**Hand-over after the visit to a supermarket chain**

They clean hard floors between shelves with walk-behind machines and can't staff the shifts. They want a commercial floor cleaning robot that sweeps, scrubs, vacuums up the dirty water and dust-mops in one pass. Volume: 1,200 a year.

What they need:
- Cleaned path: at least 500 mm.
- It drives straight through 700 mm passages with 50 mm free on each side. It parks under a counter, so at most 750 mm long and 600 mm high.
- At most 80 kg dry, for the delivery ramp.
- At least 19 L of clean water (one charge at 70 mL/min), 13 L of dirty water (about two thirds comes back) and 0.8 L of litter.
- 4.5 h of scrubbing per charge. The rating plate reads 25.6 V and 228 W mean. Top speed 1.2 m/s.
- Ramps of 7 degrees, up and down, with the clean tank full. It must stand there with the power off. Door sills are 10 mm. Wet tile gives a tyre friction of about 0.3.
- There are open stairheads: it must stop short of a drop from full speed.
- Their docks stay: two charging pads 136 mm apart, 176 mm above the floor, 15 A.
- Cleaners empty and wash everything that touches dirt every day, without tools and without tipping the robot.
- Indoors, 5 to 35 °C, mild detergent, permanent splash near the floor. To be assessed to IEC 63327.

Our side: a general metalworking and assembly shop with laser, press brake, welding, CNC mills and lathes, router and powder coating. Regular suppliers do castings, forgings, extrusions, plastic and rubber mouldings of all kinds, springs, cut sheet goods and circuit boards.

The designer's answer:

**1. What the loads are**

With 70 kg dry and about 22 L of water the robot weighs 92 kg. On 7 degrees that is 92 × 9.81 × sin 7° = 110 N along the slope, before rolling drag. 228 W for 4.5 h is 1,026 Wh. The passage allows 600 mm of width.

**2. Water on top, battery and fan below**

Between the wheel arms there is room for a chassis 320 wide. Up to the tank deck it holds about 16 L, and the battery (300 × 167 × 138) takes 6.9 L of that. Tanks at floor level therefore can't hold 32 L. So a folded steel chassis carries battery, fan and electronics, and a 4 mm tank deck above it carries the waste tank in front and the clean tank behind. The price is water that rides above 250 mm.

**3. Cleaning in four stages from front to back**

A sweeping roller throws litter into a dust box at the nose. A scrubbing roller follows, then a squeegee, and last a 550 mm mop. A rubber divider between the rollers keeps water out of the litter.

- Each 64 mm roller has its own 60 W gear motor and belt. A 40 mm motor inside the roller would leave at most 12 mm of pile around it. The valley between the roller arches takes one motor at each end, so one roller is driven from the left and the other from the right.
- The belt turns 0.38 N m at 1,500 rpm into about 0.7 N m at 800 rpm (16 to 30 teeth). If each roller carries half of the 7.5 kg head at a friction of 0.4, it needs 37 × 0.4 × 0.032 = 0.47 N m.
- Drives and bearings at the ends leave 465 mm of brush. With the same ends, a 500 mm brush would make the robot 616 mm wide, over the limit. I keep the passage; the narrower scrub stays open until the buyer has answered.
- The hood has one section over 492 mm, so it is an aluminium extrusion. It also holds the grooves for spray bar, divider and squeegee bar.

**4. Head and mop work by their own weight**

The head is guided by four 100 mm links, the mop by two guide rods. Each has a 300 N screw actuator for about 75 N and 23 N. The actuator pins run in slots with 20 mm of free travel, so an actuator can't jack the robot off its wheels. Two floor rollers set the brush squeeze to 3 mm. Raised, the head clears the floor by 20 mm and the mop by 15, enough for the sills.

**5. Grip on a wet ramp**

Fixed drive wheels between front and rear supports would hang free on a sill: 10 mm under the front omni wheels lifts the axle by 8.2 mm. So each 165 mm hub wheel sits on a sprung arm with 15 mm of drop and 10 mm of rise.

- Spring (162 N) and wheel with arm (about 40 N) give 202 N per tyre, 404 N in all.
- The arms trail from a pivot 70 mm high and 67 mm ahead, so each newton of pull adds 70/67 = 1.04 N of load. At 0.3 the tyres pull 0.3 × 404 / (1 − 0.31) = 176 N. Leading arms would give 92 N, less than the ramp needs.
- The motors give 2 × 6 / 0.0825 = 145 N rated. The brakes, which close without power, hold 2 × 5 / 0.0825 = 121 N.
- In braking the same geometry works against me: 92 N at 0.3 and 114 N at 0.4.
- Both arms swing on one 15 mm stainless shaft. At peak torque a tyre sees 392 N of load and 182 N of pull, 62.5 mm outboard of the cradle. That is at most 27 N m, or 82 MPa in the shaft.

**6. Dirty water and vacuum**

A 150 W fan draws up to 15 kPa on the waste tank. On about 80,600 mm² of roof that is 1.2 kN, so two pipes prop the roof off the floor and the walls are fluted. The tank drops onto two rubber lip seals and needs no hose coupling. A level switch stops pump and fan at 14.7 L; a ball float behind it shuts the air at about 15 L.

**7. What gets dirtiest comes out by hand**

Access from below would mean tipping 70 kg. Instead, rollers and squeegee bar pull out sideways after a thumb screw, the mop holder after a sprung plunger. The dust box holds by magnets and pulls out forward, with the head lowered so that fingers fit over its rib. The waste tank lifts out under the lid. The lid with its arms weighs about 1 kg, less than 230 mm from its hinges: at most 2.3 N m, and two friction hinges hold 4 N m.

**8. Seeing, stopping, power**

- Lidar, two depth cameras, four line lasers and four range sensors guide it. Two drop sensors watch the floor just ahead of the front corners. The front range sensors see the floor 830 mm ahead of the omni wheels. A single beam 114 mm from the middle would miss the tracks of the tyres, 200 to 245 mm out. So these sensors have 8 × 8 zones over 45 degrees: at 640 mm they reach 640 × tan 22.5° = 265 mm to each side, out to 379 mm.
- The bumper edge has 4.5 mm of overtravel, which covers a stop from about 0.05 m/s on a dry floor. It serves for docking only. At speed, a safety-rated scanner must stop the robot short of people. It is about 80 mm high and the lidar's place only 63, so room for it has to be found.
- The battery is LiFePO4, 25.6 V, 40 Ah, behind a 30 A fuse, with 6 mm² leads for 28 A. The stop button opens a contactor that feeds everything that moves, and so closes the brakes; the computer stays on.
- Line lasers, range sensors and drop sensors share one CAN line with splices. Leads to head and wheels have slack loops. The suction hose stretches from 120 to 150 mm as the head drops. Water runs in 6 mm hose to a spray bar with eight 0.8 mm jets.

**Making it, at 1,200 a year**

- Frame, most brackets, links, end plates: S235 sheet of 2 to 4 mm (axle caps 8), laser-cut, folded where needed, powder coated. Bends have an inside radius of one thickness.
- Covers, dust box, belt covers, idler blocks: injection moulded ABS, 2 to 3 mm walls with draft. Lights and nose window: polycarbonate.
- Tanks: rotationally moulded HDPE, which gives closed hollow shapes; openings are cut afterwards.
- Hood, squeegee bar, mop holder: 6063 extrusions, anodised. Wheel arms: milled 6061.
- Shafts, pins, rods: turned 303. Guide bushes and floor rollers: turned acetal.
- Tank caps, float cap and port seals: moulded EPDM. Blades, pads, felt and foam: die-cut.
- Bought: hub motors, gear motors, actuators, fan, blower, pump, valves, castors, brushes, belts, bearings, battery, computer, sensors.

**Putting it together**

1. Castors, arm cradle, wheels and springs go on the chassis, then the mop's carrier and its lift.
2. The head is built on the bench and hung on its links.
3. Bulkhead with wheel driver, then the shelf with computer, lidar and nose covers.
4. Fan, controller, battery and gate.
5. Tank deck, clean tank, side frames, top plate.
6. Front and rear shell, waste tank, lid, top panel and doors.
7. Rollers, squeegee, mop holder and dust box last, as the cleaner fits them.

**Check against the brief**

| Target | Verdict |
|---|---|
| Path 500 mm | Mop met, 550. Sweeping and scrubbing missed, 465, and vacuuming too, 491: lanes must overlap. Or would you take 616 mm of width, with 42 free per side? |
| Passage and size | Met: 581 wide (59 free per side), 656 long over the stop button, 540 high |
| 80 kg dry | 70 by estimate, 72.5 with the larger battery, and scanner and rear sensors come on top: to be weighed |
| Water and litter | Water met: 21.6 L, of which about 20 lie above the switch that stops the pump, and 14.7 L of dirty water at its own switch. Litter isn't shown. The dust box holds about 0.88 L inside, and the filter takes 0.05 L of that, which leaves 0.83 L for litter. A box 2 mm flatter would just miss, with 0.78 L. But the sill of its mouth is only 8 mm high inside, and level with it lie 0.18 L. The mouth needs a flap that keeps the rest in; to be tested |
| 4.5 h, 25.6 V, 228 W | 1,024 Wh against 1,026: just missed, and there is no reserve. A 50 Ah pack (1,280 Wh) must go in, about a quarter bigger and heavier (1.7 L and 2.5 kg more), and the bay between bulkhead and gate must grow with it; to be tested. Nor are the 228 W shown: the fan at its rating takes 150 and the rollers 2 × 0.47 N m × 84 rad/s = 79, which makes 229 before blower, driving and computer. So the fan must run below its rating; how far has to be worked out |
| 1.2 m/s | Met with the head raised on floors marked as dry, 139 rpm at the wheel; capped at 0.8 m/s otherwise |
| Ramp up | Met with head and mop raised: 145 N against 113 N (94.5 kg with the larger battery) plus about 14 N of rolling drag (1.5% of the weight). Scrubbing uphill is to be tested |
| Ramp down and standing | The brakes hold 121 N against 113: enough to stand, but little is left to stop a moving robot. The tyres hold it at a friction of 0.4; at 0.3 they hold 92 N, and 99 N are needed even with 14 N of rolling drag to help: missed. It needs stronger brakes and stiffer springs, about 207 N each just to stand (113 × 1.31 / 0.3 / 2 − 40). Such springs unload the omni wheels, so check that the nose stays down uphill |
| Sill 10 mm | Clearance and wheel drop met. The 10 mm of wheel rise is used up with nothing to spare; that and the push needed are to be tested |
| Stop before a drop | 0.56 m on brake torque. At 0.3 it is 0.74 m, which leaves 0.08 s to react: to be tested, and wet floors need a lower speed. So the controller caps it at 0.8 m/s (0.33 m, with 0.6 s to react) unless the head is raised and the cleaner has marked the floor as dry. In line with the tyres the drop sensors look only 310 mm ahead of the omni wheels, which is too short at either speed. There the front range sensors must see the edge, on wet tile too: to be tested |
| Dock | Spacing, height and current met: 136, 176, and contacts for 20 A. Their reach is open, as they stand about 30 mm behind the bumper edge. How far do the docks' pads stand out? If it is less, the contacts must come forward |
| Daily care without tools | Met for waste tank, rollers, squeegee, mop and dust box. Missed for hood, divider and suction hose, which stay in and are cleaned in place. Divider and hose must come out by hand, and how has to be worked out; may the hood stay in? |
| IEC 63327, splash, detergent, 5 to 35 °C | To be tested |
| 1,200 a year | Processes chosen for it; not costed |

Other weak spots:
- No wheel stands under the nose, 280 mm ahead of the omni wheels, so a foot on it can lift the castors. The front deck must be too steep to stand on, yet stay below the view of the range sensors above it.
- Nothing watches the floor behind. The robot backs only along its own track, and turning on the spot takes about 780 mm, more than a passage. A safety-rated sensor in the rear shell must stop it for people, and range sensors for drops. Gate and shell are only about 20 mm apart, so the shell may have to bulge there.
- The clean tank drains slowly, in about 8 minutes by estimate.
- Changing the battery means taking off top panel, rear shell and gate.

The model below doesn't have the changes to springs, brakes, scanner, rear sensors, front deck, battery, dust box, divider and hose yet. It can't be released before they are put right.

design.py (build123d, millimetres) builds the pieces and their assembly, and ends with product, the parts list, where each made piece names the folder of its shop programs. Its other words: bodies: what moves as one, the first standing still; joins: how the copies of a body hold; joints: a tree, each at 0 in the pose drawn; stops: copies that meet at the end of a range; loops: pins that close a linkage; couples: gears, screws, belts and cables; rolls: how it runs on the floor; springs: their two ends; cables: drawn only; order: each copy with the way it comes from, and how far; show: about six seconds of the product at work; along: threaded on before the wire is fixed; carries: the load of its use; yearly: how many are made in a year; spec: the ratings, loads, sizes and flows of such a product; drives: what moves each axis; harnesses: wires and cables with their ends, holds and runs, cut to length. Part 1 of 5:

FILE: design.py
"""Floor cleaning robot: sweeps, scrubs, vacuums and mops. It drives toward -y; its left side is +x.
Covers and frame are drawn about the robot's own origin (on the floor, amidships), repeated pieces about theirs."""

import math
from functools import cache

from build123d import *


X, Y, Z = Vector(1, 0, 0), Vector(0, 1, 0), Vector(0, 0, 1)
SIDES = (1, -1)
CUT, KEEP = Mode.SUBTRACT, Mode.INTERSECT
FAR = 400  # beyond the robot

# ---------------------------------------------------------------- sizes of the skin
WALL = 3
SEAM = 0.6
DRAFT, EDGE_DRAFT = 1, math.tan(math.radians(0.6))
WIDEST_Y = 65  # front and rear shell meet here
# The black body: height, half width, nose, tail, fullness of the nose and of the tail.
BODY = [(30, 265, -300, 302, 4.3, 3.3), (80, 266, -298, 304, 4.3, 3.3), (130, 266, -295, 306, 4.25, 3.3), (180, 265, -289, 308, 4.2, 3.3), (230, 263, -283, 309, 4.0, 3.3),
        (280, 260, -276, 309, 3.8, 3.3), (325, 257, -270, 308, 3.6, 3.3), (365, 254, -264, 307, 3.4, 3.35), (395, 251, -260, 306, 3.25, 3.45), (420, 249, -257, 304, 3.1, 3.6),
        (440, 247, -260, 302, 3.05, 3.75), (460, 245, -265, 300, 3.0, 3.9), (480, 243, -273, 297, 3.0, 4.05), (505, 240, -285, 293, 2.95, 4.25)]
SKIRT_Z, DECK_Z, COLLAR_Z, SLOT_Z, SLOT_TOP, WAIST_Z, STRIP_Z, RIM_Z = 42, 130, 158, 213, 249, 420, 481, 495
PROUD, LIP, BEVEL = 6, 1, 14  # the silver panels stand proud of the black body, and run down to a lip over a bevel
COLLAR_SEAM_Y = -128
# Edges seen from the side, as (y, z, corner radius).
COLLAR_EDGE = [(-FAR, COLLAR_Z), (-235, COLLAR_Z, 300), (-150, 170, 60), (-120, 198)]
ARCH = [(-165, 100), (-152, 150), (-131, 186), (-117, 211), (-107, 249), (-91, 300), (-74, 350), (-58, 385), (-30, 412), (15, 430), (70, 443), (125, 453), (165, 455), (195, 440), (212, 405),
        (223, 350), (231, 280), (237, 200), (240, 120), (240, 50), (225, -20), (150, -50), (0, -50), (-120, -30), (-165, 30)]
DOOR = [(-96, 153, 18), (-22, 392, 75), (186, 436, 32), (190, 160, 115)]
WHEEL_ARCH = [(-FAR, 89), (-88, 89, 16), (-48, 40, 8), (FAR, 40)]
ARCH_HOLE = (94, 436, 5)
MOP_NOTCH = [(112, 30), (112, 64, 14), (196, 64, 14), (196, 30)]  # in the right skirt
# Lid and top panel
DOME_Z, CROWN_Z, CROWN_Y, EAVES = 503, 540, 20, 2
LID_SEAM_Y, LID_GAP = 107, 2.2
SCREEN = Plane((0, 201, 514), X, (0, math.sin(math.radians(9)), math.cos(math.radians(9))))
SCREEN_RECESS = (240, 116, 14)
BUTTON_AT = (101, -31)
STRIP_END_Y, TAIL_LIGHT_Y, TAIL_LIGHT_X = -171, 203, 140
# Sensor openings
CAMERA_Y, CAMERA_Z, CAMERA_WINDOW = -250, 455, (90, 15)
OVALS = [(160, 341, 38, -196), (205, 312, 26, -148)]  # x, z, width, y of the floor
OVAL_HIGH, LASER_D, LASER_FLAT, LASER_DEEP = 22, 12, 5, 11.5
CONTACT_X, CONTACT_Z, CONTACT_Y, CONTACT_SIZE = 68, 176, -301, (32, 10)
NOSE_Y, NOSE_Z, NOSE_WINDOW = -298, 116, (90, 20)
FRONT_POCKET = Plane((114, -263, 166), X, -Y)
SIDE_POCKET = Plane((252, -62, 199), Y, X)
FRONT_FLOOR, SIDE_FLOOR = (Plane(pocket.location * Rot(tilt, 0, 0)) for pocket, tilt in ((FRONT_POCKET, 15), (SIDE_POCKET, 30)))  # the front pair sees the floor 830 ahead of the omni wheels
RANGER = (22, 18)
LIDAR_Y, LIDAR_D, NICHE_R = -228, 48, 54
SLOT_WALL = ((0, -226), (270, -103))
GRILLE_X = 98
# The front deck in plan, from the nose round to behind the fender: rim (x, y), shoulder (x, y, z).
DECK_RIM = [(0, -325), (60, -323), (120, -319), (174, -312), (217, -301), (247, -286), (267, -261), (277, -226), (282, -180), (284, -125), (286, -70), (287, -10), (280, 50), (200, 110), (0, 130)]
DECK_SHOULDER = [(0, -321, 104), (60, -319, 104), (119, -315, 104), (173, -308, 104), (215, -297, 104), (244, -283, 104), (263, -259, 106), (271, -225, 112), (275, -180, 120), (277, -125, 126),
                 (278, -70, 127), (279, -10, 127), (272, 48, 127), (196, 104, 127), (0, 122, 127)]
DECK_CREASE = [(0, -304), (52, -301), (102, -291), (146, -276), (178, -259), (202, -242), (220, -224), (236, -198), (249, -163), (257, -118), (263, -68), (265, -10), (262, 44), (190, 96), (0, 112)]
BUMPER_Z, BUMPER_END_Y, BUMPER_SUNK, BUMPER_PROUD = (90, 100), -123, 3, 6.5  # the hollow edge stands proud of the deck by more than its stroke of 6
FENDER_BACK = [(-200, 132), (-51, 132, 64), (29, 20)]  # the fender runs into the side panel along this line, at x = 270
FENDER_SWEEP = Vector(1, -3, 0)

# ---------------------------------------------------------------- sizes of the frame
HEAVY, MEDIUM, LIGHT = 4, 3, 2  # sheet; every inside bend radius is one thickness
FLOOR_Z, FLOOR_Y, CHASSIS_X = 100, (-72, 274), 160
FLOOR_TOP = FLOOR_Z + HEAVY
SHELF_Z, APRON_Y, WING_Y = 186, -266, -200
SHELF_TOP = SHELF_Z + MEDIUM
TANK_DECK_Z, DECK_FRONT_Y, DECK_WING_Y, DECK_BACK_Y = 252, -242, -164, 288
TANK_DECK_TOP = TANK_DECK_Z + HEAVY
SIDE_X, TOP_Z, VISOR_Y, TOP_BACK_Y = 222, 491, -222, 287
PLATE_TOP = TOP_Z + MEDIUM
VISOR_LOW, FRONT_POST_X, FRONT_POST_WIDE, FRONT_POST_FEET = 416, 88, 24, [(15, -6), (15, 6)]
BULKHEAD_Y, GATE_Y = 99, 280
PAD, CUSHION, FAN_SEAL = (56, 28, 5), (50, 36, 7), (76, 40, 12)  # foam is squeezed by a quarter or more
CABLE_WINDOW, CABLE_WINDOWS = (36, 40, 8), [(-42, 210), (50, 210)]
HATCH, HATCH_AT, PLUG_GRIP = (152, 128, 16), (-56, -60), 0.5
BATTERY, BATTERY_AT = (300, 167, 138), (0, 191.5, FLOOR_TOP + PAD[2])
TANK_Z, WASTE_TOP, TANK_WALL, TANK_R = (TANK_DECK_TOP + PAD[2], 486), 490, 3.5, 14
CLEAN_PLAN = [(217, 17, 20), (217, 282, 115), (32, 282, 16), (32, 246, 16)]
WASTE_PLAN = [(0, -189, 10), (22, -205, 16), (118, -205, 40), (180, -138, 60), (213, -70, 60), (213, 13, 20), (166, 13, 16), (144, -3, 10), (122, 13, 16), (22, 13, 16), (0, -3, 10)]  # fluted against the vacuum
FILL_D, FILLERS, VENT_D, VENT_AT = 80, [(0, 74), (-145, -66)], 3, (0, 140)
TURRET, TURRET_Z, FLOAT_PORT, FLOAT_PORT_D = (70, -62, 92, 142, 30), 521, (70, -36), 70
FLOAT_CAP_DOME, FLOAT_CAP_ROOF = 4, 2
BALL_D, BALL_AT, BALL_SEAT_D = 25, (0, -34, -35), 22  # the float at rest, from the top of the air pipe
BALL_RISE = -BALL_AT[2] - math.sqrt(BALL_D ** 2 - BALL_SEAT_D ** 2) / 2
STAY_AT, HANDLE_AT, HANDLE_PITCH = (-75, -100), (0, -90), 120
TANK_PLAY, TANK_STOP_FEET = 1, [(11, -16), (11, 16)]
LEVEL_D, LEVEL_DEEP, WASTE_LEVEL, CLEAN_LEVEL = 28, 14, (-55, VISOR_Y + MEDIUM, 472), (0, CLEAN_PLAN[-1][1] + TANK_PLAY, 281)
FAN_AT, FAN_D, FAN_PCD, FAN_HIGH, EXHAUST_D = (70, -18), 104, 122, 129, 40
SUCTION_AT, PIPE_D, SPIGOT_D = (70, -102), 32, 28
PIPE_LONG, PIPE_WALL, WASTE_WALL = 241, 2, 5
LEAD_IN = (0.7, 2)  # for an O-ring, to ISO 3601-2: wide, long
OUTLETS, OUTLET_D, OUTLET_LONG, OUTLET_HOLE = [(s * 189, 128) for s in SIDES], 16, 14, 30  # the strainer behind the left door, the drain cock behind the right
DRAIN_Y = 184  # the drain hose ends under the robot, behind the mop
G38, COCK_Z, COCK_LONG, COCK_BORE = (16.66, 1.337), -18, 36, 6  # ISO 228 thread G 3/8
INLET_PIPE_LONG, STAY_LONG, INLET_WINDOW, INLET_WINDOW_Z = TURRET_Z - TANK_Z[0], WASTE_TOP - TANK_Z[0], 20, 244
BUFFER = (15, 10)
DROP_AT, DROP_TURN, DROP_FEET = (217, -249, 106), 20, [(-13, 0), (13, 0)]  # each sees the floor 310 ahead of the omni wheels, outside the tyres
DOOR_STUDS, DOOR_GROMMET, STUD_SEAT = [(-25, 285), (25, 372), (160, 400), (166, 243)], (12, 4), MEDIUM + 3.5
BATTERY_PORT, WHEEL_CABLE_HOLES = (31, 212), [(92, 60), (-62, 12)]
BOARD, BOARD_AT, BOARD_HOLES = (128, 128), (-78, -4, FLOOR_TOP + 55), [(-47, -57), (57, -57), (-12, 57), (42, 57)]  # two screws under the hatch, two snap posts behind it
PEG_HOLES = [(13.95, 41.65), (30.05, 41.65)]  # of the supply plug
LIGHT_BOARD_Z, LIGHT_BOARD_TURNS = TOP_Z - 5, (-38, -13, 13, 38)
COMPUTER, COMPUTER_AT = (100, 70, 36), (-76, -113, SHELF_TOP)
DRIVER, DRIVER_AT = (150, 97, 30), (-70, BULKHEAD_Y, 190)
CONTACTOR_AT, FUSE_AT, POST_AT = (112, BULKHEAD_Y, 180), (CHASSIS_X, 70, 170), (22, BULKHEAD_Y, 170)
CONTACTOR_STUDS, FUSE_STUDS, POST_STUD = [(8, 10, 32), (-10, -10, 32)], [(-15, 0, 16), (15, 0, 16)], (0, 0, 22)
PUMP_AT, VALVE_AT = (CHASSIS_X, 195, 140), (CHASSIS_X, 164, 208)
TOP_CABLE_HOLE, FLOOR_GROMMET, TOP_GROMMET = (0, 260), (14, 7), (25, 18)  # hole, bore
STOP_AT, STOP_HOLE = (0, 304, 430), 22.3  # IEC 60947-5-1 panel hole
HINGE_X, HINGE_Y, HINGE_Z, NECK_R, NECK_TOP = 160, 158, 506, (56, 68), 512
LID_SWING, LID_POSTS = 80, [(s * x, y) for s in SIDES for x, y in ((75, -240), (195, 60))]
# With the lid open, each gooseneck's spoke bears on the front end of its slot in the top plate.
NECK_SLOT, SPOKE, SPOKE_WIDE = (86, 174), 77, NECK_R[1] - NECK_R[0]
LID_STOP = (HINGE_Y - NECK_SLOT[0], HINGE_Z - TOP_Z)
NECK_TURN = 180 + LID_SWING + math.degrees(math.atan2(LID_STOP[1], LID_STOP[0]) + math.asin(SPOKE_WIDE / 2 / math.hypot(*LID_STOP)))

# ---------------------------------------------------------------- running gear
WHEEL_D, WHEEL_X, WHEEL_WIDE, WHEEL_Y, AXLE_D, AXLE_FLAT = 165, 200, 45, 5, 15, 6
PIVOT_Y, PIVOT_Z, PIVOT_D = -62, 70, 15  # the arms trail: driving loads the tyres and eases the omni wheels over a sill, braking loads the omni wheels
CRADLE_Y = (-76, -20)
ARM_WIDE, ARM_X, ARM_SWING = 30, 176, (-13, 8.7)  # each wheel drops 15 and rises 10 between omni wheels and castors
AXLE_AT, STOP_PIN_AT, STOP_PIN_D, STOP_WINDOW = (WHEEL_Y - PIVOT_Y, WHEEL_D / 2 - PIVOT_Z), (25, 0), 8, 17.5
STOP_PIN_HOLE = STOP_PIN_D - 0.02  # P7, a press fit for the ISO 2338 m6 pin
ARM = [(93, 7, 3), (93, 38, 3), (46, 38, 10), (8, 14, 20), (-14, 14, 13), (-14, -14, 13), (30, -14, 8), (36, 7, 6.5)]
CAP_PITCH, CAP_THICK = 34, 8
SPRING_D, SPRING_WIRE, SPRING_Z, SPRING_FITTED, SPRING_FREE, SPRING_COILS = 25, 2.8, 104, 70, 104, 12  # 162 N as fitted
OMNI_Y, OMNI_D, OMNI_WIDE = -50, 60, 30  # they carry the nose, close behind the squeegee
CASTOR_X, CASTOR_Y, CASTOR_D, CASTOR_TRAIL, CASTOR_HOLES = 80, 233, 75, 22, (51.5, 61.5)

# ---------------------------------------------------------------- cleaning head and mop, both drawn raised
HEAD_Y, HEAD_X, HEAD_DROP = -178, 246, 20
PILE, WEAR = 3, 4  # brushes and blades are pressed in this far when the floor rollers land, which are set up their slots as the brushes wear
FLOAT, STROKE = 20, 30  # head and mop hang in slots and work by their own weight; the head follows the floor 13 up and 7 down
ROLLER_D, ROLLER_Z, ROLLER_OFF = 64, 52, 41
SWEEP_Y, SCRUB_Y, MOTOR_Z = HEAD_Y - ROLLER_OFF, HEAD_Y + ROLLER_OFF, ROLLER_Z + ROLLER_OFF
BELT_SPAN, BELT_SET, BELT_PITCH, TEETH = 58.1, 1.6, 3, (30, 16)  # for 62 teeth; the motor slides in slots to tension the belt
HOOD_R, HOOD_TOP, HOOD_BACK, BLADE_Y = 34, 92, -83, (-103, -86)
BAR_X, BAR_Z = (0.5 - HEAD_X, HEAD_X + HEAVY), (30, 42)
RAIL_Y, RAIL_NECK, RAIL_HEAD, RAIL_Z, RAIL_PLAY = -93, 11.4, 15.4, (45, 47.5), 0.4  # the squeegee bar's T, which slides in the hood
BRIM_Y, BRIM_Z, NOSE_LOW = -277, ROLLER_Z + HOOD_R, 52
DIVIDER_Z, DIVIDER_T, DIVIDER_BEAD, DIVIDER_LONG = (HEAD_DROP + PILE, NOSE_LOW + 4), 2, 4.4, 458
SPRAY_AT, SPRAY_D, SPRAY_BEND, RISER_X, RISER_TOP = (-124, 87), 6, 12, HEAD_X - 3.3, 117
HOOD_PORTS = [(-249, 83, 180), (HEAD_Y, 64, 90), (-87.5, 76, 0)]  # y, z, and the way each screw groove opens
WEB_Z, THROAT_WIDE, SHAFT_WIDE, BAFFLE_T = (49, 52.5), 8, 70, 10
JETS, JET_D, JET_WAY = range(-210, 211, 60), 0.8, Vector(0, SCRUB_Y - SPRAY_AT[0], ROLLER_Z - SPRAY_AT[1]).normalized()
BLOWER_AT, BLOWER_FEET, DUCT_HIGH, DUST_PORT = (62, -224), [(-38, -17), (38, -17)], 12, (62, -266, 60, 10, 4.5)
BLADE_Z, BLADE_T, STRIP_T, BLADE_SCREW_Z, BLADE_SCREWS = (HEAD_DROP, 40.4), 1.5, 1.5, 35, range(-220, 221, 110)
FLOOR_ROLLER_D, MOTOR_LONG, HOUSING_PCD, MOTOR_PCD = 24, 112, 31, 28
BOX_X, BOX_Y, BOX_Z = 222, (-318, -254), (40, 80)
BOX_GRIP, BOX_GRIP_HIGH = (0, -298, 84, 1.6, 0.7), 4.5
TRAY_Y, MAGNET_D, MAGNETS = (-276, -255), 15, [(x, -285) for x in (120, 40, -40, -120)]
COVER_R, COVER_HIGH, COVER_SCREW = (21, 20), 22, 32
LATCH_AT, LATCH_Z, DOOR_FLAT = (39, 2), 14, 32.8  # the latch turns beside the roller's way out
LATCH_WASHER = (9, 4.3, 0.8)  # ISO 7089, M4
LINK_LONG, LINK_Y, LINK_Z = 100, -41, (122, 162)
LINK_TILT = math.degrees(math.asin(HEAD_DROP / 2 / LINK_LONG))
LUG_Y = LINK_Y - LINK_LONG * math.cos(math.radians(LINK_TILT))
LUG_WIDE, TALL_LUG, SHORT_LUG, LUG_FEET = 32, (40, 80), (21,), (20, 42)
FORK_PIN_Z, FORK_FEET, MOP_PIN_Z = 32, (12, 26), 49
ACTUATOR_WIDE = 20  # both are drawn shut, with their pins 86 apart
MOP, MOP_Y, MOP_DROP, HOOK_TAPE, HOLDER = (550, 80, 5), 131, 15, (530, 50, 1), (532, 70, 10)
CARRIER_Z = MOP_DROP + MOP[2] + HOOK_TAPE[2] + HOLDER[2]
CARRIER_TOP = CARRIER_Z + HEAVY
MOP_STUDS, STUD_NECK, STUD_HEAD = (60, 175, 215), (8, 2.7), (15, 1.5)  # the holder slides on these; diameter, height
PLUNGER_AT, PLUNGER_D, PLUNGER_LIFT = (-226, MOP_Y + 15, CARRIER_TOP), 4, 4
GUIDE_X, GUIDE_Y, GUIDE_D, GUIDE_LONG, GUIDE_PITCH = 124, 45, 10, 110, 30


# ---------------------------------------------------------------- where repeated pieces stand
def at(origin, z=Z, x=None):
    return Plane(origin, x or (Y if abs(z.X) > 0.9 else X), z).location


def spot(place, *point):
    return (place * Pos(*point)).position


def grid(u, v):
    return [(a * u / 2, b * v / 2) for a in SIDES for b in SIDES]


def circle(d, count, start=0):
    return [(d / 2 * math.cos(math.radians(start + 360 * k / count)), d / 2 * math.sin(math.radians(start + 360 * k / count))) for k in range(count)]


WHEELS = [at((s * WHEEL_X, WHEEL_Y, WHEEL_D / 2), s * X, s * Y) for s in SIDES]
ARMS = [at((s * ARM_X, PIVOT_Y, PIVOT_Z), X) for s in SIDES]
CAPS = [Pos(s * ARM_X, WHEEL_Y, WHEEL_D / 2 - AXLE_FLAT - CAP_THICK) for s in SIDES]
SPRING_SEATS = [at((s * CHASSIS_X, WHEEL_Y, SPRING_Z + SPRING_FITTED), Z, s * X) for s in SIDES]
CASTORS = [Pos(s * CASTOR_X, CASTOR_Y, FLOOR_Z) for s in SIDES]
OMNI_WHEELS = [at((s * (CHASSIS_X - HEAVY - OMNI_WIDE / 2), OMNI_Y, OMNI_D / 2), X) for s in SIDES]
DRIVES = [at((s * HEAD_X, HEAD_Y + s * ROLLER_OFF, ROLLER_Z), s * X, Vector(0, -s, 1)) for s in SIDES]  # scrubbing roller from the left, sweeping roller from the right
MOTORS = [drive * Pos(BELT_SPAN, 0, 0) for drive in DRIVES]
IDLERS = [at((s * (HEAD_X + HEAVY), HEAD_Y - s * ROLLER_OFF, ROLLER_Z), s * X, s * Y) for s in SIDES]
FLOOR_ROLLERS = [at((s * (HEAD_X - 11), HEAD_Y, HEAD_DROP + PILE + FLOOR_ROLLER_D / 2), s * X) for s in SIDES]
BLOWER = Pos(*BLOWER_AT, BRIM_Z + 3 + DUCT_HIGH)
LINKS = [at((s * (CHASSIS_X - 2 * HEAVY - 0.9), LINK_Y, z), X, (-Y).rotate(Axis.X, -LINK_TILT)) for s in SIDES for z in LINK_Z]
LINK_PINS = [(s, y, z + rise) for s in SIDES for z in LINK_Z for y, rise in ((LINK_Y, 0), (LUG_Y, HEAD_DROP / 2))]
TALL_LUGS = [*(at((s * CHASSIS_X, LUG_Y, HOOD_TOP), Z, -s * X) for s in SIDES), Pos(ACTUATOR_WIDE / 2, GUIDE_Y, FLOOR_TOP)]
SHELF_LUG = Pos(ACTUATOR_WIDE / 2, LUG_Y, SHELF_TOP)
FORK_LUGS = [at((s * ACTUATOR_WIDE / 2, y, z), Z, s * X) for y, z in ((LUG_Y, HOOD_TOP), (GUIDE_Y, CARRIER_TOP)) for s in SIDES]
ACTUATOR_TOPS = [(0, LUG_Y, SHELF_TOP + SHORT_LUG[0]), (0, GUIDE_Y, FLOOR_TOP + MOP_PIN_Z)]
ACTUATOR_FEET = [(0, LUG_Y, HOOD_TOP + FORK_PIN_Z), (0, GUIDE_Y, CARRIER_TOP + FORK_PIN_Z)]
GUIDES = [Pos(s * GUIDE_X, GUIDE_Y, FLOOR_TOP) for s in SIDES]
FAN_FEET = [(FAN_AT[0] + u, FAN_AT[1] + v) for u, v in circle(FAN_PCD, 3, 90)]
HINGES = [at((s * HINGE_X, HINGE_Y, HINGE_Z), s * X, s * Y) for s in SIDES]
DECK_POSTS = [(s * x, y) for s in SIDES for x, y in ((145, -228), (204, -172))]
LINER_POSTS, LINER_Z = [(s * 141, -142) for s in SIDES], SHELF_TOP + 23
BOARD_POSTS = [(BOARD_AT[0] + u, BOARD_AT[1] + v) for u, v in BOARD_HOLES]
TANK_PADS = [(168, -58), (-168, -58), (75, -162), (-75, -162), (120, 65), (-120, 65), (100, 215), (-100, 215)]
BATTERY_PADS = [*(Pos(x, y, FLOOR_TOP) for x, y in ((105, 145), (-105, 145), (0, 240))), at((-70, BULKHEAD_Y + HEAVY, 190), Y)]
BATTERY_CUSHIONS = [*(Pos(BATTERY_AT) * Pos(s * 90, 0, BATTERY[2]) for s in SIDES), Pos(BATTERY_AT) * at((0, BATTERY[1] / 2, 41), Y)]
DROPS = [Pos(s * DROP_AT[0], *DROP_AT[1:]) * Rot(0, 0, s * DROP_TURN) for s in SIDES]
DOOR_CATCHES = [at((s * SIDE_X, *p), s * X) for s in SIDES for p in DOOR_STUDS]
HANDLE = at((*HANDLE_AT, WASTE_TOP), Z, Y)
FRONT_POSTS = [at((s * FRONT_POST_X, VISOR_Y + MEDIUM, TANK_DECK_TOP), Z, Y) for s in SIDES]
STRAINER, COCK = (Pos(*p, TANK_Z[0] - OUTLET_LONG) for p in OUTLETS)
COCK_KEY = COCK * at((0, 0, COCK_Z), -X)
SHUT_OFF = Pos(*FAN_AT, TANK_Z[0] + PIPE_LONG)


def beside(plan, k):
    """A tank stop on each side of the robot, at the middle of this wall of a tank, with its foot under the tank."""
    a, b = (Vector(*corner[:2], TANK_DECK_TOP) for corner in plan[k:k + 2])
    inward = Z.cross(b - a).normalized()
    p = (a + b) / 2 - inward * (TANK_PLAY + LIGHT)
    return [at((s * p.X, p.Y, p.Z), Z, Vector(s * inward.X, inward.Y)) for s in SIDES]


TANK_STOPS = [*beside(WASTE_PLAN, 2), *beside([(0, CLEAN_PLAN[0][1]), CLEAN_PLAN[0]], 0), *beside([(102, CLEAN_PLAN[2][1]), CLEAN_PLAN[2]], 0),
              at((0, CLEAN_LEVEL[1] + LEVEL_DEEP, TANK_DECK_TOP), Z, Y)]  # the last carries the clean tank's level switch
SIDE_PADS = [at((s * SIDE_X, 95, sum(TANK_Z) / 2), -s * X) for s in SIDES]


# Cable tie mounts: what each is stuck to, where, the way it faces, the way the cable runs.
TIES = {"charge 3": ("Chassis-1", (CHASSIS_X - HEAVY, 23, 184), -X, Y), "hose": ("Chassis-1", (CHASSIS_X, 5, 236), X, Y),
        "water": ("Chassis-1", (CHASSIS_X, 96, 191), X, Y), "rear 1": ("Chassis-1", (-CHASSIS_X, 110, 212), -X, Y), "rear 2": ("Chassis-1", (-CHASSIS_X, 175, 212), -X, Y),
        "screen 1": ("Chassis-1", (-CHASSIS_X, 5, 230), -X, Y), "screen 2": ("Chassis-1", (-CHASSIS_X, 125, 230), -X, Y), "left wheel": ("Bulkhead-1", (62, BULKHEAD_Y, 144), -Y, X),
        "left brush 1": ("Hood-1", (92, -141, HOOD_TOP), Z, X), "right brush 1": ("Hood-1", (-92, -141, HOOD_TOP), Z, X),
        "left brush 2": ("Shelf-1", (-2, -103, SHELF_Z), -Z, X), "right brush 2": ("Shelf-1", (-60, -116, SHELF_Z), -Z, X),
        "nose 1": ("Shelf-1", (-104, -170, SHELF_Z), -Z, Y), "nose 2": ("Shelf-1", (0, -192, SHELF_Z), -Z, X), "nose 3": ("Shelf-1", (178, -180, SHELF_Z), -Z, X),
        "blower": ("Shelf-1", (28, -152, SHELF_Z), -Z, Y), "nose 4": ("Shelf-1", (-138, -195, SHELF_Z), -Z, Y), "charge 1": ("Shelf-1", (0, -228, SHELF_Z), -Z, X), "charge 2": ("Shelf-1", (124, -105, SHELF_Z), -Z, Y),
        "left deck": ("Tank deck-1", (199, -104, TANK_DECK_Z), -Z, X), "right deck": ("Tank deck-1", (-199, -96, TANK_DECK_Z), -Z, X), "camera deck": ("Tank deck-1", (-199, -112, TANK_DECK_Z), -Z, X),
        "rear 3": ("Tank deck-1", (-194, 236, TANK_DECK_Z), -Z, Y), "screen 3": ("Tank deck-1", (-210, 205, TANK_DECK_Z), -Z, Y), "trunk": ("Tank deck-1", (96, 62, TANK_DECK_Z), -Z, X),
        "hose 2": ("Chassis-1", (CHASSIS_X, 96, 213), X, Y), "drain": ("Chassis-1", (-CHASSIS_X, DRAIN_Y, 116), -X, Z)}

# ---------------------------------------------------------------- shapes that many pieces use
def outline(corners):
    """A face from (u, v) or (u, v, corner radius)."""
    face = Face(Wire.make_polygon([c[:2] for c in corners]))
    for u, v, radius in (c for c in corners if len(c) == 3):
        face = face.fillet_2d(radius, [face.vertices().sort_by_distance((u, v, 0))[0]])
    return face if face.normal_at().Z > 0 else -face


def prism(plane, corners, start, end):
    return Solid.extrude(plane.offset(start) * outline(corners), plane.z_dir * (end - start))


def block(x0, x1, y0, y1, z0, z1):
    return Solid.make_box(abs(x1 - x0), abs(y1 - y0), abs(z1 - z0), Plane((min(x0, x1), min(y0, y1), min(z0, z1))))


def rod(at, way, d, length, draft=0):
    """A cylinder from a point; with draft it widens on its way."""
    plane = Plane(at, z_dir=way)
    return Solid.make_cone(d / 2, d / 2 + length * math.tan(math.radians(draft)), length, plane) if draft else Solid.make_cylinder(d / 2, length, plane)


def oblong(u, v, wide, high, radius):
    return [(u + a * wide / 2, v + b * high / 2, radius) for a, b in ((-1, -1), (1, -1), (1, 1), (-1, 1))]


def grown(corners, by):
    """An anticlockwise outline with every side moved outward."""
    out = []
    for a, b, c in zip(corners[-1:] + corners, corners, corners[1:] + corners):
        into, on = (Vector(b[:2]) - Vector(a[:2])).normalized(), (Vector(c[:2]) - Vector(b[:2])).normalized()
        p = Vector(b[:2]) + (into + on).cross(Z) * (by / (1 + into.dot(on)))
        out.append((p.X, p.Y, *(max(r + math.copysign(1, into.cross(on).Z) * by, 0.5) for r in b[2:])))
    return out


def flare(plane, *levels):
    """A ruled loft through (height, corners)."""
    return Solid.make_loft([(plane.offset(h) * outline(corners)).outer_wire() for h, corners in levels], ruled=True)


def drafted(plane, corners, start, end, draft=DRAFT):
    """A prism that narrows from start to end."""
    return flare(plane, (start, corners), (end, grown(corners, -abs(end - start) * math.tan(math.radians(draft)))))


def both(half):
    """A half outline at +x, continued by its mirror image."""
    return half + [(-p[0], *p[1:]) for p in half[::-1] if p[0]]


def pair(shape):
    return [shape, shape.mirror(Plane.YZ)]


def hoop(points):
    """A smooth closed curve in two halves."""
    points, half = [Vector(p) for p in points] * 2, len(points) // 2
    way = lambda k: (points[k + 1] - points[k - 1]) * (half / 2)
    return Wire([Edge.make_spline(points[k:k + half + 1], [way(k), way(k + half)], parameters=[i / half for i in range(half + 1)], scale=False) for k in (0, half)])


def between(rows, key):
    """The row at key, interpolated."""
    a, b = next(((a, b) for a, b in zip(rows, rows[1:]) if key <= b[0]), rows[-2:])
    return [u + (v - u) * (key - a[0]) / (b[0] - a[0]) for u, v in zip(a[1:], b[1:])]


def on_skin(start, way, proud=0):
    """Where a level ray from inside meets the body, grown by proud."""
    start, (near, far) = Vector(start), (0, 2 * FAR)
    half, nose, tail, nose_full, tail_full = between(BODY, start.Z)
    for _ in range(32):
        p = start + way * ((near + far) / 2)
        along = p.Y - WIDEST_Y
        reach, (m, n) = (WIDEST_Y - nose, (2, nose_full)) if along < 0 else (tail - WIDEST_Y, (3, tail_full))
        inside = (abs(p.X) / (half + proud - abs(along) * math.tan(math.radians(DRAFT)))) ** m + (abs(along) / (reach + proud)) ** n < 1
        near, far = ((near + far) / 2, far) if inside else (near, (near + far) / 2)
    return p


def girth(z, proud, count=40):
    return [on_skin((0, 0, z), Y.rotate(Axis.Z, 360 * k / count), proud) for k in range(count)]


@cache
def body(proud=0):
    return Solid.make_loft([hoop(girth(row[0], proud)) for row in BODY])


@cache
def face_form(proud=0):
    """The body's front: two lofts that meet in the crease at the waist, which fades out toward the sides."""
    lower, upper = (Solid.make_loft([hoop(girth(row[0], proud)) for row in BODY if s * (row[0] - WAIST_Z) <= 0]) for s in SIDES)
    return lower.fuse(upper)


@cache
def dome(inset=0):
    """Lid and top panel as one solid: a short rim under a shallow crown."""
    rim, peak = girth(RIM_Z, EAVES - 1 - inset), Vector(0, CROWN_Y, RIM_Z)
    rings = [hoop([peak + (p - peak) * s + Z * (DOME_Z - RIM_Z - inset * (1 - 0.3 * s * s) + (CROWN_Z - DOME_Z) * (1 - s ** 2.2)) for p in rim]) for s in (1, 0.84, 0.68, 0.52, 0.36, 0.2, 0.03)]
    foot = hoop([p - Z * (4 + inset) for p in girth(RIM_Z, EAVES + 0.5 - inset)])
    return Solid.make_loft([foot, rings[0]], ruled=True).fuse(Solid.make_loft(rings))


@cache
def arch(inset=0, wider=0, bevelled=True):
    """All that lies within the left side panel's arch, seen from the side, and under its bevel."""
    line = Edge.make_spline([Vector(p) for p in ARCH], periodic=True)
    spots = [(line.position_at(k / 72), line.tangent_at(k / 72).cross(Z)) for k in range(72)]
    rings = []
    for inward in (-wider, BEVEL + 6):
        flat = [p + normal * inward for p, normal in spots]
        rings.append([on_skin((0, p.X, p.Y), X, LIP + (PROUD - LIP) * inward / BEVEL - inset) for p in flat])
    at = lambda ring, x: [(x, p.Y, p.Z) for p in ring]
    return Solid.make_loft([hoop(r) for r in ([at(rings[0], 150 - inset), *rings, at(rings[1], 300)] if bevelled else [at(rings[0], 150), at(rings[0], 300)])], ruled=True)


def over_collar(lift=0):
    return prism(Plane.YZ, [(y, z + lift, *r) for y, z, *r in COLLAR_EDGE] + [(-100, 260), (-FAR, 260)], -FAR, FAR)


@cache
def collar_form(inset=0):
    """The collar's face, its bevel, and the lip carried on upward for the sensor pockets."""
    edge = lambda p: min(between([c[:2] for c in COLLAR_EDGE], p.Y)[0], 205)
    level = lambda drop, proud: [on_skin((0, 0, edge(p) - drop), Vector(p.X, p.Y).normalized(), proud - inset) for p in girth(COLLAR_Z, 0, 72)]
    return Solid.make_loft([hoop(r) for r in (girth(DECK_Z - 8 - inset, PROUD - inset, 72), level(BEVEL, PROUD), level(-2, LIP), girth(230 + inset, LIP - inset, 72))], ruled=True)


def deck_rim(z, inset):
    """The deck's outline at a height: it leans in by 1.5 degrees."""
    return hoop([(x, y, z) for x, y in grown(both(DECK_RIM), (BUMPER_Z[1] - z) * math.tan(math.radians(1.5)) - inset)])


@cache
def deck_form(inset=0):
    shoulder = both(DECK_SHOULDER)
    moved = lambda by, drop: hoop([(*p, s[2] - drop) for p, s in zip(grown([s[:2] for s in shoulder], by), shoulder)])
    rings = [deck_rim(30 - inset, inset), deck_rim(BUMPER_Z[1] + 0.5 - 0.3 * inset, inset), moved(2 - 0.8 * inset, 0.5 + 0.6 * inset), moved(-2 - 0.4 * inset, -2 + 0.95 * inset),
             hoop([(*p, DECK_Z - inset) for p in grown(both(DECK_CREASE), -0.4 * inset)])]
    back = Plane.YZ.offset(270 - inset) * outline([(y - 0.5 * inset, z - inset, *r) for y, z, *r in FENDER_BACK] + [(200, 20), (200, 150), (-200, 150)])
    back = Solid.extrude(Pos(FENDER_SWEEP * -16) * back, FENDER_SWEEP * 44)
    return Solid.make_loft(rings, ruled=True).cut(block(-FAR, FAR, 20 + inset, FAR, 0, FAR)).cut(*pair(back))


def camera_recess(grow=0):
    wide, high = CAMERA_WINDOW
    return flare(Plane.XZ, (-CAMERA_Y - grow, grown(oblong(0, CAMERA_Z, wide + 3, high + 3, 8.5), grow * 0.6)), (-CAMERA_Y + 7, grown(oblong(0, CAMERA_Z - 5, 116, 38, 17), grow * 1.3)),
                 (-CAMERA_Y + 30, grown(oblong(0, CAMERA_Z - 5, 120, 41, 18), grow)))


def oval_recesses(grow=0):
    return [drafted(Plane.XZ, grown(oblong(s * x, z, wide - 1, OVAL_HIGH - 1, 9.5), grow), -floor - grow, -floor + 70, -DRAFT) for x, z, wide, floor in OVALS for s in SIDES]


def ranger_pocket(plane, floor, grow, *levels):
    """It flares from the sensor's tilted seat through (height, corners)."""
    seat = floor.offset(-grow) * outline(grown(oblong(0, 0, RANGER[0] + 4, RANGER[1] + 3, 2), 0.7 * grow))
    return Solid.make_loft([seat.outer_wire(), *((plane.offset(h) * outline(corners)).outer_wire() for h, corners in levels)], ruled=True)


def front_pocket(grow=0):
    middle, mouth = [(-24, -20, 8), (42, -26, 8), (25, 11, 9), (-19, 11, 9)], [(-46, -27, 12), (72, -40, 12), (40, 12, 12), (-30, 12, 12)]
    return ranger_pocket(FRONT_POCKET, FRONT_FLOOR, grow, (9, grown(middle, 1.2 * grow)), (36, grown(mouth, 1.2 * grow)))


def side_pocket(grow=0):
    return ranger_pocket(SIDE_POCKET, SIDE_FLOOR, grow, (21 - 0.8 * grow, grown([(-31, -46, 12), (82, -46, 12), (42, 20, 30), (-15, 20, 12)], grow)))


def slot_room(grow=0):
    """The lidar's slot: a wedge in plan with a niche behind the lidar. Floor and ceiling open by the draft."""
    (x0, y0), (x1, y1) = SLOT_WALL
    rise = 200 * EDGE_DRAFT
    side = prism(Plane.YZ, [(-300, SLOT_Z - grow - 0.3), (-100, SLOT_Z - grow - 0.3 + rise), (-100, SLOT_TOP + grow - rise), (-300, SLOT_TOP + grow)], -FAR, FAR)
    plan = prism(Plane.XY, both([(x1, -FAR), (x1, y1 - 4 + 1.1 * grow), (NICHE_R + 0.6 * grow, y0 + (y1 - y0) * NICHE_R / x1 + 1.4 * grow, 8 - grow), (30 + 0.6 * grow, LIDAR_Y + 48 + grow, 24 + grow)]), 0, FAR)
    return side & plan


def sketch(plane, corners):
    return plane * outline(corners)


def section(*points):
    """The half section of a round piece, as (radius, z)."""
    return Plane.XZ * outline(points)


def flange(a, b, out, up, t, leg=0):
    """A right-angled bend along a to b, which lie on the sheet's inner face, and the straight leg after it."""
    plane, run = Plane(Vector(a) + up * t, out, out.cross(up)), Vector(b) - Vector(a)
    arcs = [Edge.make_three_point_arc((0, -r), (r / math.sqrt(2), -r / math.sqrt(2)), (r, 0)) for r in (t, 2 * t)]
    tip = [(t, 0), (t, leg), (2 * t, leg), (2 * t, 0)] if leg else [(t, 0), (2 * t, 0)]
    return Solid.extrude(plane * Face(Wire([*arcs, Edge.make_line((0, -t), (0, -2 * t)), *(Edge.make_line(p, q) for p, q in zip(tip, tip[1:]))])), run)


def light_spot(turn, back):
    """A point of the light board, back from the skin and turned from the nose."""
    p = on_skin((0, 0, LIGHT_BOARD_Z), (-Y).rotate(Axis.Z, turn), -back)
    return round(p.X, 1), round(p.Y, 1)


# ---------------------------------------------------------------- screws: each set is a kind, and the seat and direction of each
def seats(way, points, mirrored=False):
    return [(Vector(s * Vector(p).X, *tuple(p)[1:]), Vector(s * way.X, way.Y, way.Z)) for s in (SIDES if mirrored else (1,)) for p in points]


def seats_on(places, points, way=-1):
    return [(spot(place, *p), Plane(place).z_dir * way) for place in places for p in points]


LIGHT_POSTS = [light_spot(turn, 18) for turn in LIGHT_BOARD_TURNS]
PILOT_D, CLEAR_D = 4.1, 5.4  # for tapping screws ST4.8
CLINCH_D = 5.4  # hole of a clinch nut M4
LUG_SEATS, FORK_SEATS = [(u, 0, HEAVY) for u in LUG_FEET], [(u, 0, LIGHT) for u in FORK_FEET]
SCREWS = {
    "castors": ("Thread-lock screw M8x16", seats_on(CASTORS, [(u, v, HEAVY) for u, v in grid(*CASTOR_HOLES)])),
    "cradle": ("Thread-lock screw M5x10", seats(Z, [(x, y, FLOOR_Z - HEAVY) for x, y in ((138, -62), (138, -32), (100, -62))], True)),
    "omni wheels": ("Thread-lock screw M8x45", seats(-X, [(CHASSIS_X, OMNI_Y, OMNI_D / 2)], True)),
    "axle caps": ("Thread-lock screw M6x20", seats_on(CAPS, [(0, s * CAP_PITCH / 2, 0) for s in SIDES], 1)),
    "cross shaft": ("Thread-lock screw M6x16", seats(-X, [(ARM_X + ARM_WIDE / 2 + 3.3, PIVOT_Y, PIVOT_Z)], True)),
    "spring seats": ("Thread-lock screw M4x8", seats(-X, [(CHASSIS_X + HEAVY, WHEEL_Y + v, 201) for v in (-16, 0, 16)], True)),
    "bulkhead": ("Thread-lock screw M4x8", seats(-X, [(CHASSIS_X, 83, z) for z in (152, 222)], True)),
    "gate": ("Thread-lock screw M4x8", seats(-X, [(CHASSIS_X + MEDIUM, GATE_Y - 20, z) for z in (132, 222)], True)),
    "shelf": ("Thread-lock screw M4x8", seats(-X, [(CHASSIS_X + MEDIUM, y, z) for y in (-112, -83) for z in (162, 172)], True)),
    "tank deck": ("Thread-lock screw M4x8", seats(-Z, [(178, y, TANK_DECK_TOP) for y in (-20, 90, 245)], True)),
    "side frames": ("Thread-lock screw M4x8", seats(-Z, [(209, y, TANK_DECK_TOP + MEDIUM) for y in (-60, -30, 0)], True)),
    "post feet": ("Thread-lock screw M4x8", seats_on(FRONT_POSTS, [(*p, MEDIUM) for p in FRONT_POST_FEET])),
    "post heads": ("Thread-lock screw M4x8", seats(-Y, [(FRONT_POST_X, VISOR_Y + 2 * MEDIUM, VISOR_LOW + 10)], True)),
    "tank stops": ("Thread-lock screw M4x6", seats_on(TANK_STOPS, [(*p, LIGHT) for p in TANK_STOP_FEET])),
    "handle": ("Thread-lock screw M6x16", seats_on([HANDLE], [(s * HANDLE_PITCH / 2, 0, 8) for s in SIDES])),
    "top plate": ("Thread-lock screw M4x8", seats(-Z, [(212, y, PLATE_TOP) for y in (35, 110, 180)], True)),
    "mop studs": ("Thread-lock screw M4x8", seats(Z, [(x, MOP_Y, CARRIER_Z - STUD_NECK[1] - STUD_HEAD[1]) for x in MOP_STUDS], True)),
    "guide rods": ("Thread-lock screw M5x10", seats(Z, [(GUIDE_X, GUIDE_Y, CARRIER_Z)], True)),
    "guides": ("Thread-lock screw M4x8", seats_on(GUIDES, [(s * GUIDE_PITCH / 2, 0, HEAVY) for s in SIDES])),
    "head lugs": ("Thread-lock screw M4x10", seats_on(TALL_LUGS[:2], LUG_SEATS)),
    "head fork": ("Thread-lock screw M4x8", seats_on(FORK_LUGS[:2], FORK_SEATS)),
    "shelf lug": ("Thread-lock screw M4x10", seats_on([SHELF_LUG], LUG_SEATS)),
    "mop fork": ("Thread-lock screw M4x6", seats_on(FORK_LUGS[2:], FORK_SEATS)),
    "floor lug": ("Thread-lock screw M4x8", seats_on(TALL_LUGS[2:], LUG_SEATS)),
    "link roots": ("Shoulder screw 6x8", seats(X, [(CHASSIS_X - HEAVY - 8, LINK_Y, z) for z in LINK_Z], True)),
    "link tips": ("Shoulder screw 6x8", seats(X, [(CHASSIS_X - HEAVY - 8, LUG_Y, HOOD_TOP + z) for z in TALL_LUG], True)),
    "floor rollers": ("Shoulder screw 6x10", seats_on(FLOOR_ROLLERS, [(0, 0, 0)], 1)),
    "actuator tops": ("Shoulder screw 6x20", seats(X, [(-ACTUATOR_WIDE / 2, y, z) for _, y, z in ACTUATOR_TOPS])),
    "actuator feet": ("Shoulder screw 6x25", seats(X, [(-12.5, y, z) for _, y, z in ACTUATOR_FEET])),
    "end plates": ("Countersunk thread-lock screw M4x12", seats(-X, [(HEAD_X + HEAVY, y, z) for y, z, _ in HOOD_PORTS], True)),
    "housings": ("Countersunk thread-lock screw M3x8", seats_on(DRIVES, [(*p, HEAVY) for p in circle(HOUSING_PCD, 3, 60)])),
    "motors": ("Thread-lock screw M3x8", seats_on(MOTORS, [(*p, HEAVY) for p in circle(MOTOR_PCD, 4, 45)])),
    "belt covers": ("Thread-lock screw M4x6", seats_on(DRIVES, [(COVER_SCREW, 0, HEAVY + 2)])),
    "latches": ("Thumb screw M4x20", seats_on(IDLERS, [(*LATCH_AT, LATCH_Z + LIGHT + LATCH_WASHER[2])])),
    "blower": ("Thread-lock screw M4x20", seats_on([BLOWER], [(*p, 2) for p in BLOWER_FEET])),
    "front blade": ("Thread-lock screw M3x8", seats(Y, [(x, BLADE_Y[0] - BLADE_T - STRIP_T, BLADE_SCREW_Z) for x in BLADE_SCREWS])),
    "rear blade": ("Thread-lock screw M3x8", seats(-Y, [(x, BLADE_Y[1] + BLADE_T + STRIP_T, BLADE_SCREW_Z) for x in BLADE_SCREWS])),
    "squeegee tab": ("Thread-lock screw M4x10", seats(-X, [(HEAD_X + HEAVY + LIGHT, RAIL_Y, BLADE_SCREW_Z + 1)])),
    "squeegee lock": ("Thumb screw M4x8", seats(-X, [(HEAD_X + HEAVY + LIGHT, RAIL_Y, 59)])),
    "tray": ("Thread-lock screw M4x6", seats(X, [(HEAD_X - LIGHT, -264, z) for z in (53, 64)], True)),
    "left end block": ("Tapping screw 4.8x16", seats(X, [(HEAD_X, -268, 78)])),
    "right end block": ("Thread-lock screw M5x8", seats(Y, [(-233, TRAY_Y[0] - 2 * LIGHT - 2, 61)])),
    "fan": ("Thread-lock screw M4x6", seats(-Z, [(*p, FLOOR_TOP + BUFFER[1] + 2) for p in FAN_FEET])),
    "pump": ("Thread-lock screw M4x6", seats_on([at(PUMP_AT, X)], [(s * 44, 0, 2) for s in SIDES])),
    "valve": ("Thread-lock screw M4x6", seats_on([at(VALVE_AT, X)], [(0, s * 22, 2) for s in SIDES])),
    "driver": ("Thread-lock screw M4x6", seats_on([at(DRIVER_AT, -Y)], [(u, v, 2) for u, v in grid(140, 60)])),
    "contactor": ("Thread-lock screw M4x6", seats_on([at(CONTACTOR_AT, -Y)], [(s * 27, 0, 2) for s in SIDES])),
    "fuse": ("Thread-lock screw M4x6", seats_on([at(FUSE_AT, X)], [(s * 32, 0, 2) for s in SIDES])),
    "controller": ("Thread-lock screw M3x8", seats(-Z, [(*p, BOARD_AT[2] + 1.6) for p in BOARD_POSTS[:2]])),
    "light board": ("Thread-lock screw M3x10", seats(Z, [(*p, LIGHT_BOARD_Z - 1.6) for p in LIGHT_POSTS])),
    "computer": ("Thread-lock screw M3x8", seats_on([Pos(COMPUTER_AT)], [(u, v, -MEDIUM) for u, v in grid(80, 50)], 1)),
    "lidar": ("Thread-lock screw M3x8", seats(Z, [(u, LIDAR_Y + v, SHELF_Z) for u, v in grid(40, 40)])),
    "nose camera": ("Thread-lock screw M3x8", seats(-Y, [(22.5, APRON_Y + MEDIUM, NOSE_Z)], True)),
    "contacts": ("Thread-lock screw M3x8", seats(-Y, [(CONTACT_X + s * 11, APRON_Y + MEDIUM, CONTACT_Z - 5) for s in SIDES], True)),
    "top camera": ("Thread-lock screw M3x8", seats(-Y, [(22.5, VISOR_Y + MEDIUM, CAMERA_Z)], True)),
    "hinges": ("Thread-lock screw M4x8", seats(-Z, [(HINGE_X - 17, HINGE_Y + s * 15, PLATE_TOP + 2) for s in SIDES], True)),
    "goosenecks": ("Thread-lock screw M3x8", seats_on(HINGES, [(s * 5.5, 0, HEAVY) for s in SIDES])),
    "lid": ("Tapping screw 4.8x16", seats(Z, [(143, y, NECK_TOP - HEAVY) for y in (-6, 38, 82)], True)),
    "top panel": ("Thread-lock screw M4x8", seats(-Z, [(92, y, PLATE_TOP + 2.5) for y in (152, 240)], True)),
    "liner": ("Thread-lock screw M3x8", seats(-Z, [(*p, LINER_Z + 2.5) for p in LINER_POSTS])),
    "deck posts": ("Thread-lock screw M4x10", seats(-Z, [(*p, SHELF_TOP) for p in DECK_POSTS])),
    "front deck": ("Thread-lock screw M4x10", seats(Z, [(*p, DECK_Z - WALL - 1) for p in DECK_POSTS])),
    "band": ("Tapping screw 4.8x13", seats(-Y, [(28, APRON_Y + MEDIUM, 170), (191, WING_Y + MEDIUM, 172)], True)),
    "drop sensors": ("Tapping screw 4.8x13", seats_on(DROPS, [(*p, -3) for p in DROP_FEET], 1)),
    "collar": ("Tapping screw 4.8x13", seats(-Y, [(40, APRON_Y + MEDIUM, 138), (191, WING_Y + MEDIUM, 138)], True)),
    "shell foot": ("Tapping screw 4.8x16", seats(-Y, [(70, DECK_FRONT_Y + HEAVY, 275), (199, DECK_WING_Y + HEAVY, 275)], True)),
    "shell brow": ("Tapping screw 4.8x13", seats(-Y, [(85, VISOR_Y + MEDIUM, 448)], True)),
    "side panels": ("Tapping screw 4.8x13", seats(X, [(SIDE_X, y, z) for y, z in ((-70, 280), (40, 414), (203, 300), (150, 120))], True)),
    "rear low": ("Thread-lock screw M4x8", seats(-Y, [(90, GATE_Y + MEDIUM + 2.5, z) for z in (140, 224)], True)),
    "rear top": ("Thread-lock screw M4x8", seats(-Y, [(0, TOP_BACK_Y + 2.5, 474)])),
}
# Sets with nuts: the kind, and how far the nut stands from the screw's seat.
NUTS = {"castors": ("Lock nut M8", HEAVY + 2.5), "omni wheels": ("Lock nut M8", HEAVY + OMNI_WIDE), "actuator feet": ("Lock nut M5", 25), "right end block": ("Clinch nut M5", 2 + LIGHT),
        **{name: ("Jam nut M5", shoulder + HEAVY) for name, shoulder in (("link roots", 8), ("link tips", 8), ("floor rollers", 11), ("actuator tops", ACTUATOR_WIDE))},
        **{name: ("Clinch nut M4", held + MEDIUM) for name, held in (("shelf lug", HEAVY), ("top plate", MEDIUM), ("post heads", MEDIUM), ("hinges", 2), ("top panel", 2.5), ("rear top", 2.5), ("rear low", 2.5))}}


def bores(names, d, length=12, start=0):
    """Holes along the screws of these sets."""
    return [rod(p + way * start, way, d, length) for name in names.split(", ") for p, way in SCREWS[name][1]]

def bosses(name, sheet, proud=0, places=None):
    """Screw bosses from the frame's sheet into the cover's wall, and their pilot holes."""
    reach = [(p + way * sheet, way, (on_skin(p, way, proud - WALL) - p).length - sheet) for p, way in places or SCREWS[name][1]]
    return [rod(p, way, 8.6, length + 8, 0.6) for p, way, length in reach], [rod(p, way, PILOT_D, length, -0.6) for p, way, length in reach]


def wells(names, wall=0):
    """Sunk seats for screws that are driven from outside."""
    return [rod(p + way * wall, -way, 9 + 1.6 * wall, 30, DRAFT) for name in names.split(", ") for p, way in SCREWS[name][1]]


# ---------------------------------------------------------------- covers
def mirrored(part):
    with BuildPart() as other:
        mirror(part, about=Plane.YZ)
    return other.part


def make_lid():
    feet = [p + Z * HEAVY for p, _ in SCREWS["lid"][1]]
    posts = [rod((*p, PLATE_TOP + 3), Z, 8.6, 30, 0.6).cut(rod((*p, PLATE_TOP + 3), Z, PILOT_D, 30, -0.6)) for p in LID_POSTS]  # they land on rubber feet
    with BuildPart() as lid:
        add(dome() & block(-FAR, FAR, -FAR, LID_SEAM_Y - LID_GAP / 2, RIM_Z + SEAM, 600))
        add(dome(WALL).cut(*(rod(p, Z, 8.6, 25, 0.6) for p in feet), *posts), mode=CUT)
        add([rod(p, Z, PILOT_D, 12.5, -0.6) for p in feet], mode=CUT)
    return lid.part


def screen_recess(grow=0):
    return drafted(SCREEN, grown(oblong(0, 0, *SCREEN_RECESS), 0.7 * grow), -grow, 30, -20)


def make_top_panel():
    with BuildPart() as panel:
        add(dome() & block(-FAR, FAR, LID_SEAM_Y + LID_GAP / 2, FAR, RIM_Z + SEAM, 600))
        add(dome(WALL).cut(screen_recess(WALL)), mode=CUT)
        add([well.split(SCREEN.offset(-1), Keep.BOTTOM) for well in wells("top panel", 2.5)])
        add([screen_recess(), *wells("top panel"), *bores("top panel", 4.5)], mode=CUT)
        add([rod(SCREEN.from_local_coords(p) - Z * 8, Z, d, 16) for p, d in ((BUTTON_AT, 16.8), ((0, 0), 40))], mode=CUT)  # power button, screen cable
    return panel.part


def strip_room(gap=0):
    return prism(Plane.YZ, [(-FAR, STRIP_Z), (STRIP_END_Y - 5 + gap, STRIP_Z, 9), (STRIP_END_Y + 3 + gap, RIM_Z + 8), (-FAR, RIM_Z + 8)], -FAR, FAR)


def tail_light_room(gap=0):
    return prism(Plane.YZ, [(TAIL_LIGHT_Y + 5 - gap, STRIP_Z, 9), (FAR, STRIP_Z), (FAR, RIM_Z + 8), (TAIL_LIGHT_Y - 3 - gap, RIM_Z + 8)], TAIL_LIGHT_X - gap, FAR)


def make_light_strip():
    with BuildPart() as strip:
        add(face_form() & (strip_room() & block(-FAR, FAR, -FAR, 0, 0, RIM_Z)))
        add(face_form(-2), mode=CUT)
    return strip.part


@cache
def make_left_tail_light():
    with BuildPart() as light:
        add(body() & (tail_light_room() & block(0, FAR, 0, FAR, 0, RIM_Z)))
        add(body(-WALL), mode=CUT)
    return light.part


def make_right_tail_light():
    return mirrored(make_left_tail_light())


def make_front_shell():
    (low, low_pilots), (high, high_pilots) = bosses("shell foot", HEAVY), bosses("shell brow", MEDIUM)
    with BuildPart() as shell:
        add(face_form() & block(-FAR, FAR, -FAR, WIDEST_Y - SEAM / 2, SLOT_TOP, RIM_Z))
        add(face_form(-WALL).cut(camera_recess(WALL), *oval_recesses(2.5), *low, *high), mode=CUT)
        add([camera_recess(), *oval_recesses(), strip_room(SEAM), *pair(arch(0, SEAM, False)), *low_pilots, *high_pilots], mode=CUT)  # all four ovals open forward
        lasers = [rod((s * x, floor - 1, z), Y, LASER_D + 0.3, 5).split(Plane.XY.offset(z + LASER_FLAT + 0.1), Keep.BOTTOM) for x, z, _, floor in OVALS for s in SIDES]  # a flat keeps each line level
        add([prism(Plane.XZ, grown(oblong(0, CAMERA_Z, *CAMERA_WINDOW, 7), -2), -CAMERA_Y - 4, -CAMERA_Y + 1), *lasers], mode=CUT)
    return shell.part


REAR_SCREWS = "rear low, rear top"


def stop_seat(inset=0):
    """The flat on which the stop button sits."""
    return rod(Vector(STOP_AT) + Y * (2 - inset), -Y, 42 - inset, 12, 30)


def make_rear_shell():
    with BuildPart() as shell:
        add((body() & block(-FAR, FAR, WIDEST_Y + SEAM / 2, FAR, SKIRT_Z, RIM_Z)).fuse(stop_seat()))
        add(body(-WALL).fuse(stop_seat(WALL)).cut(*wells(REAR_SCREWS, 2.5)), mode=CUT)
        add([*pair(tail_light_room(SEAM)), *pair(arch(0, SEAM, False)), *wells(REAR_SCREWS), *bores(REAR_SCREWS, 4.5), rod(Vector(STOP_AT) + Y * 5, -Y, STOP_HOLE, 10)], mode=CUT)
    return shell.part
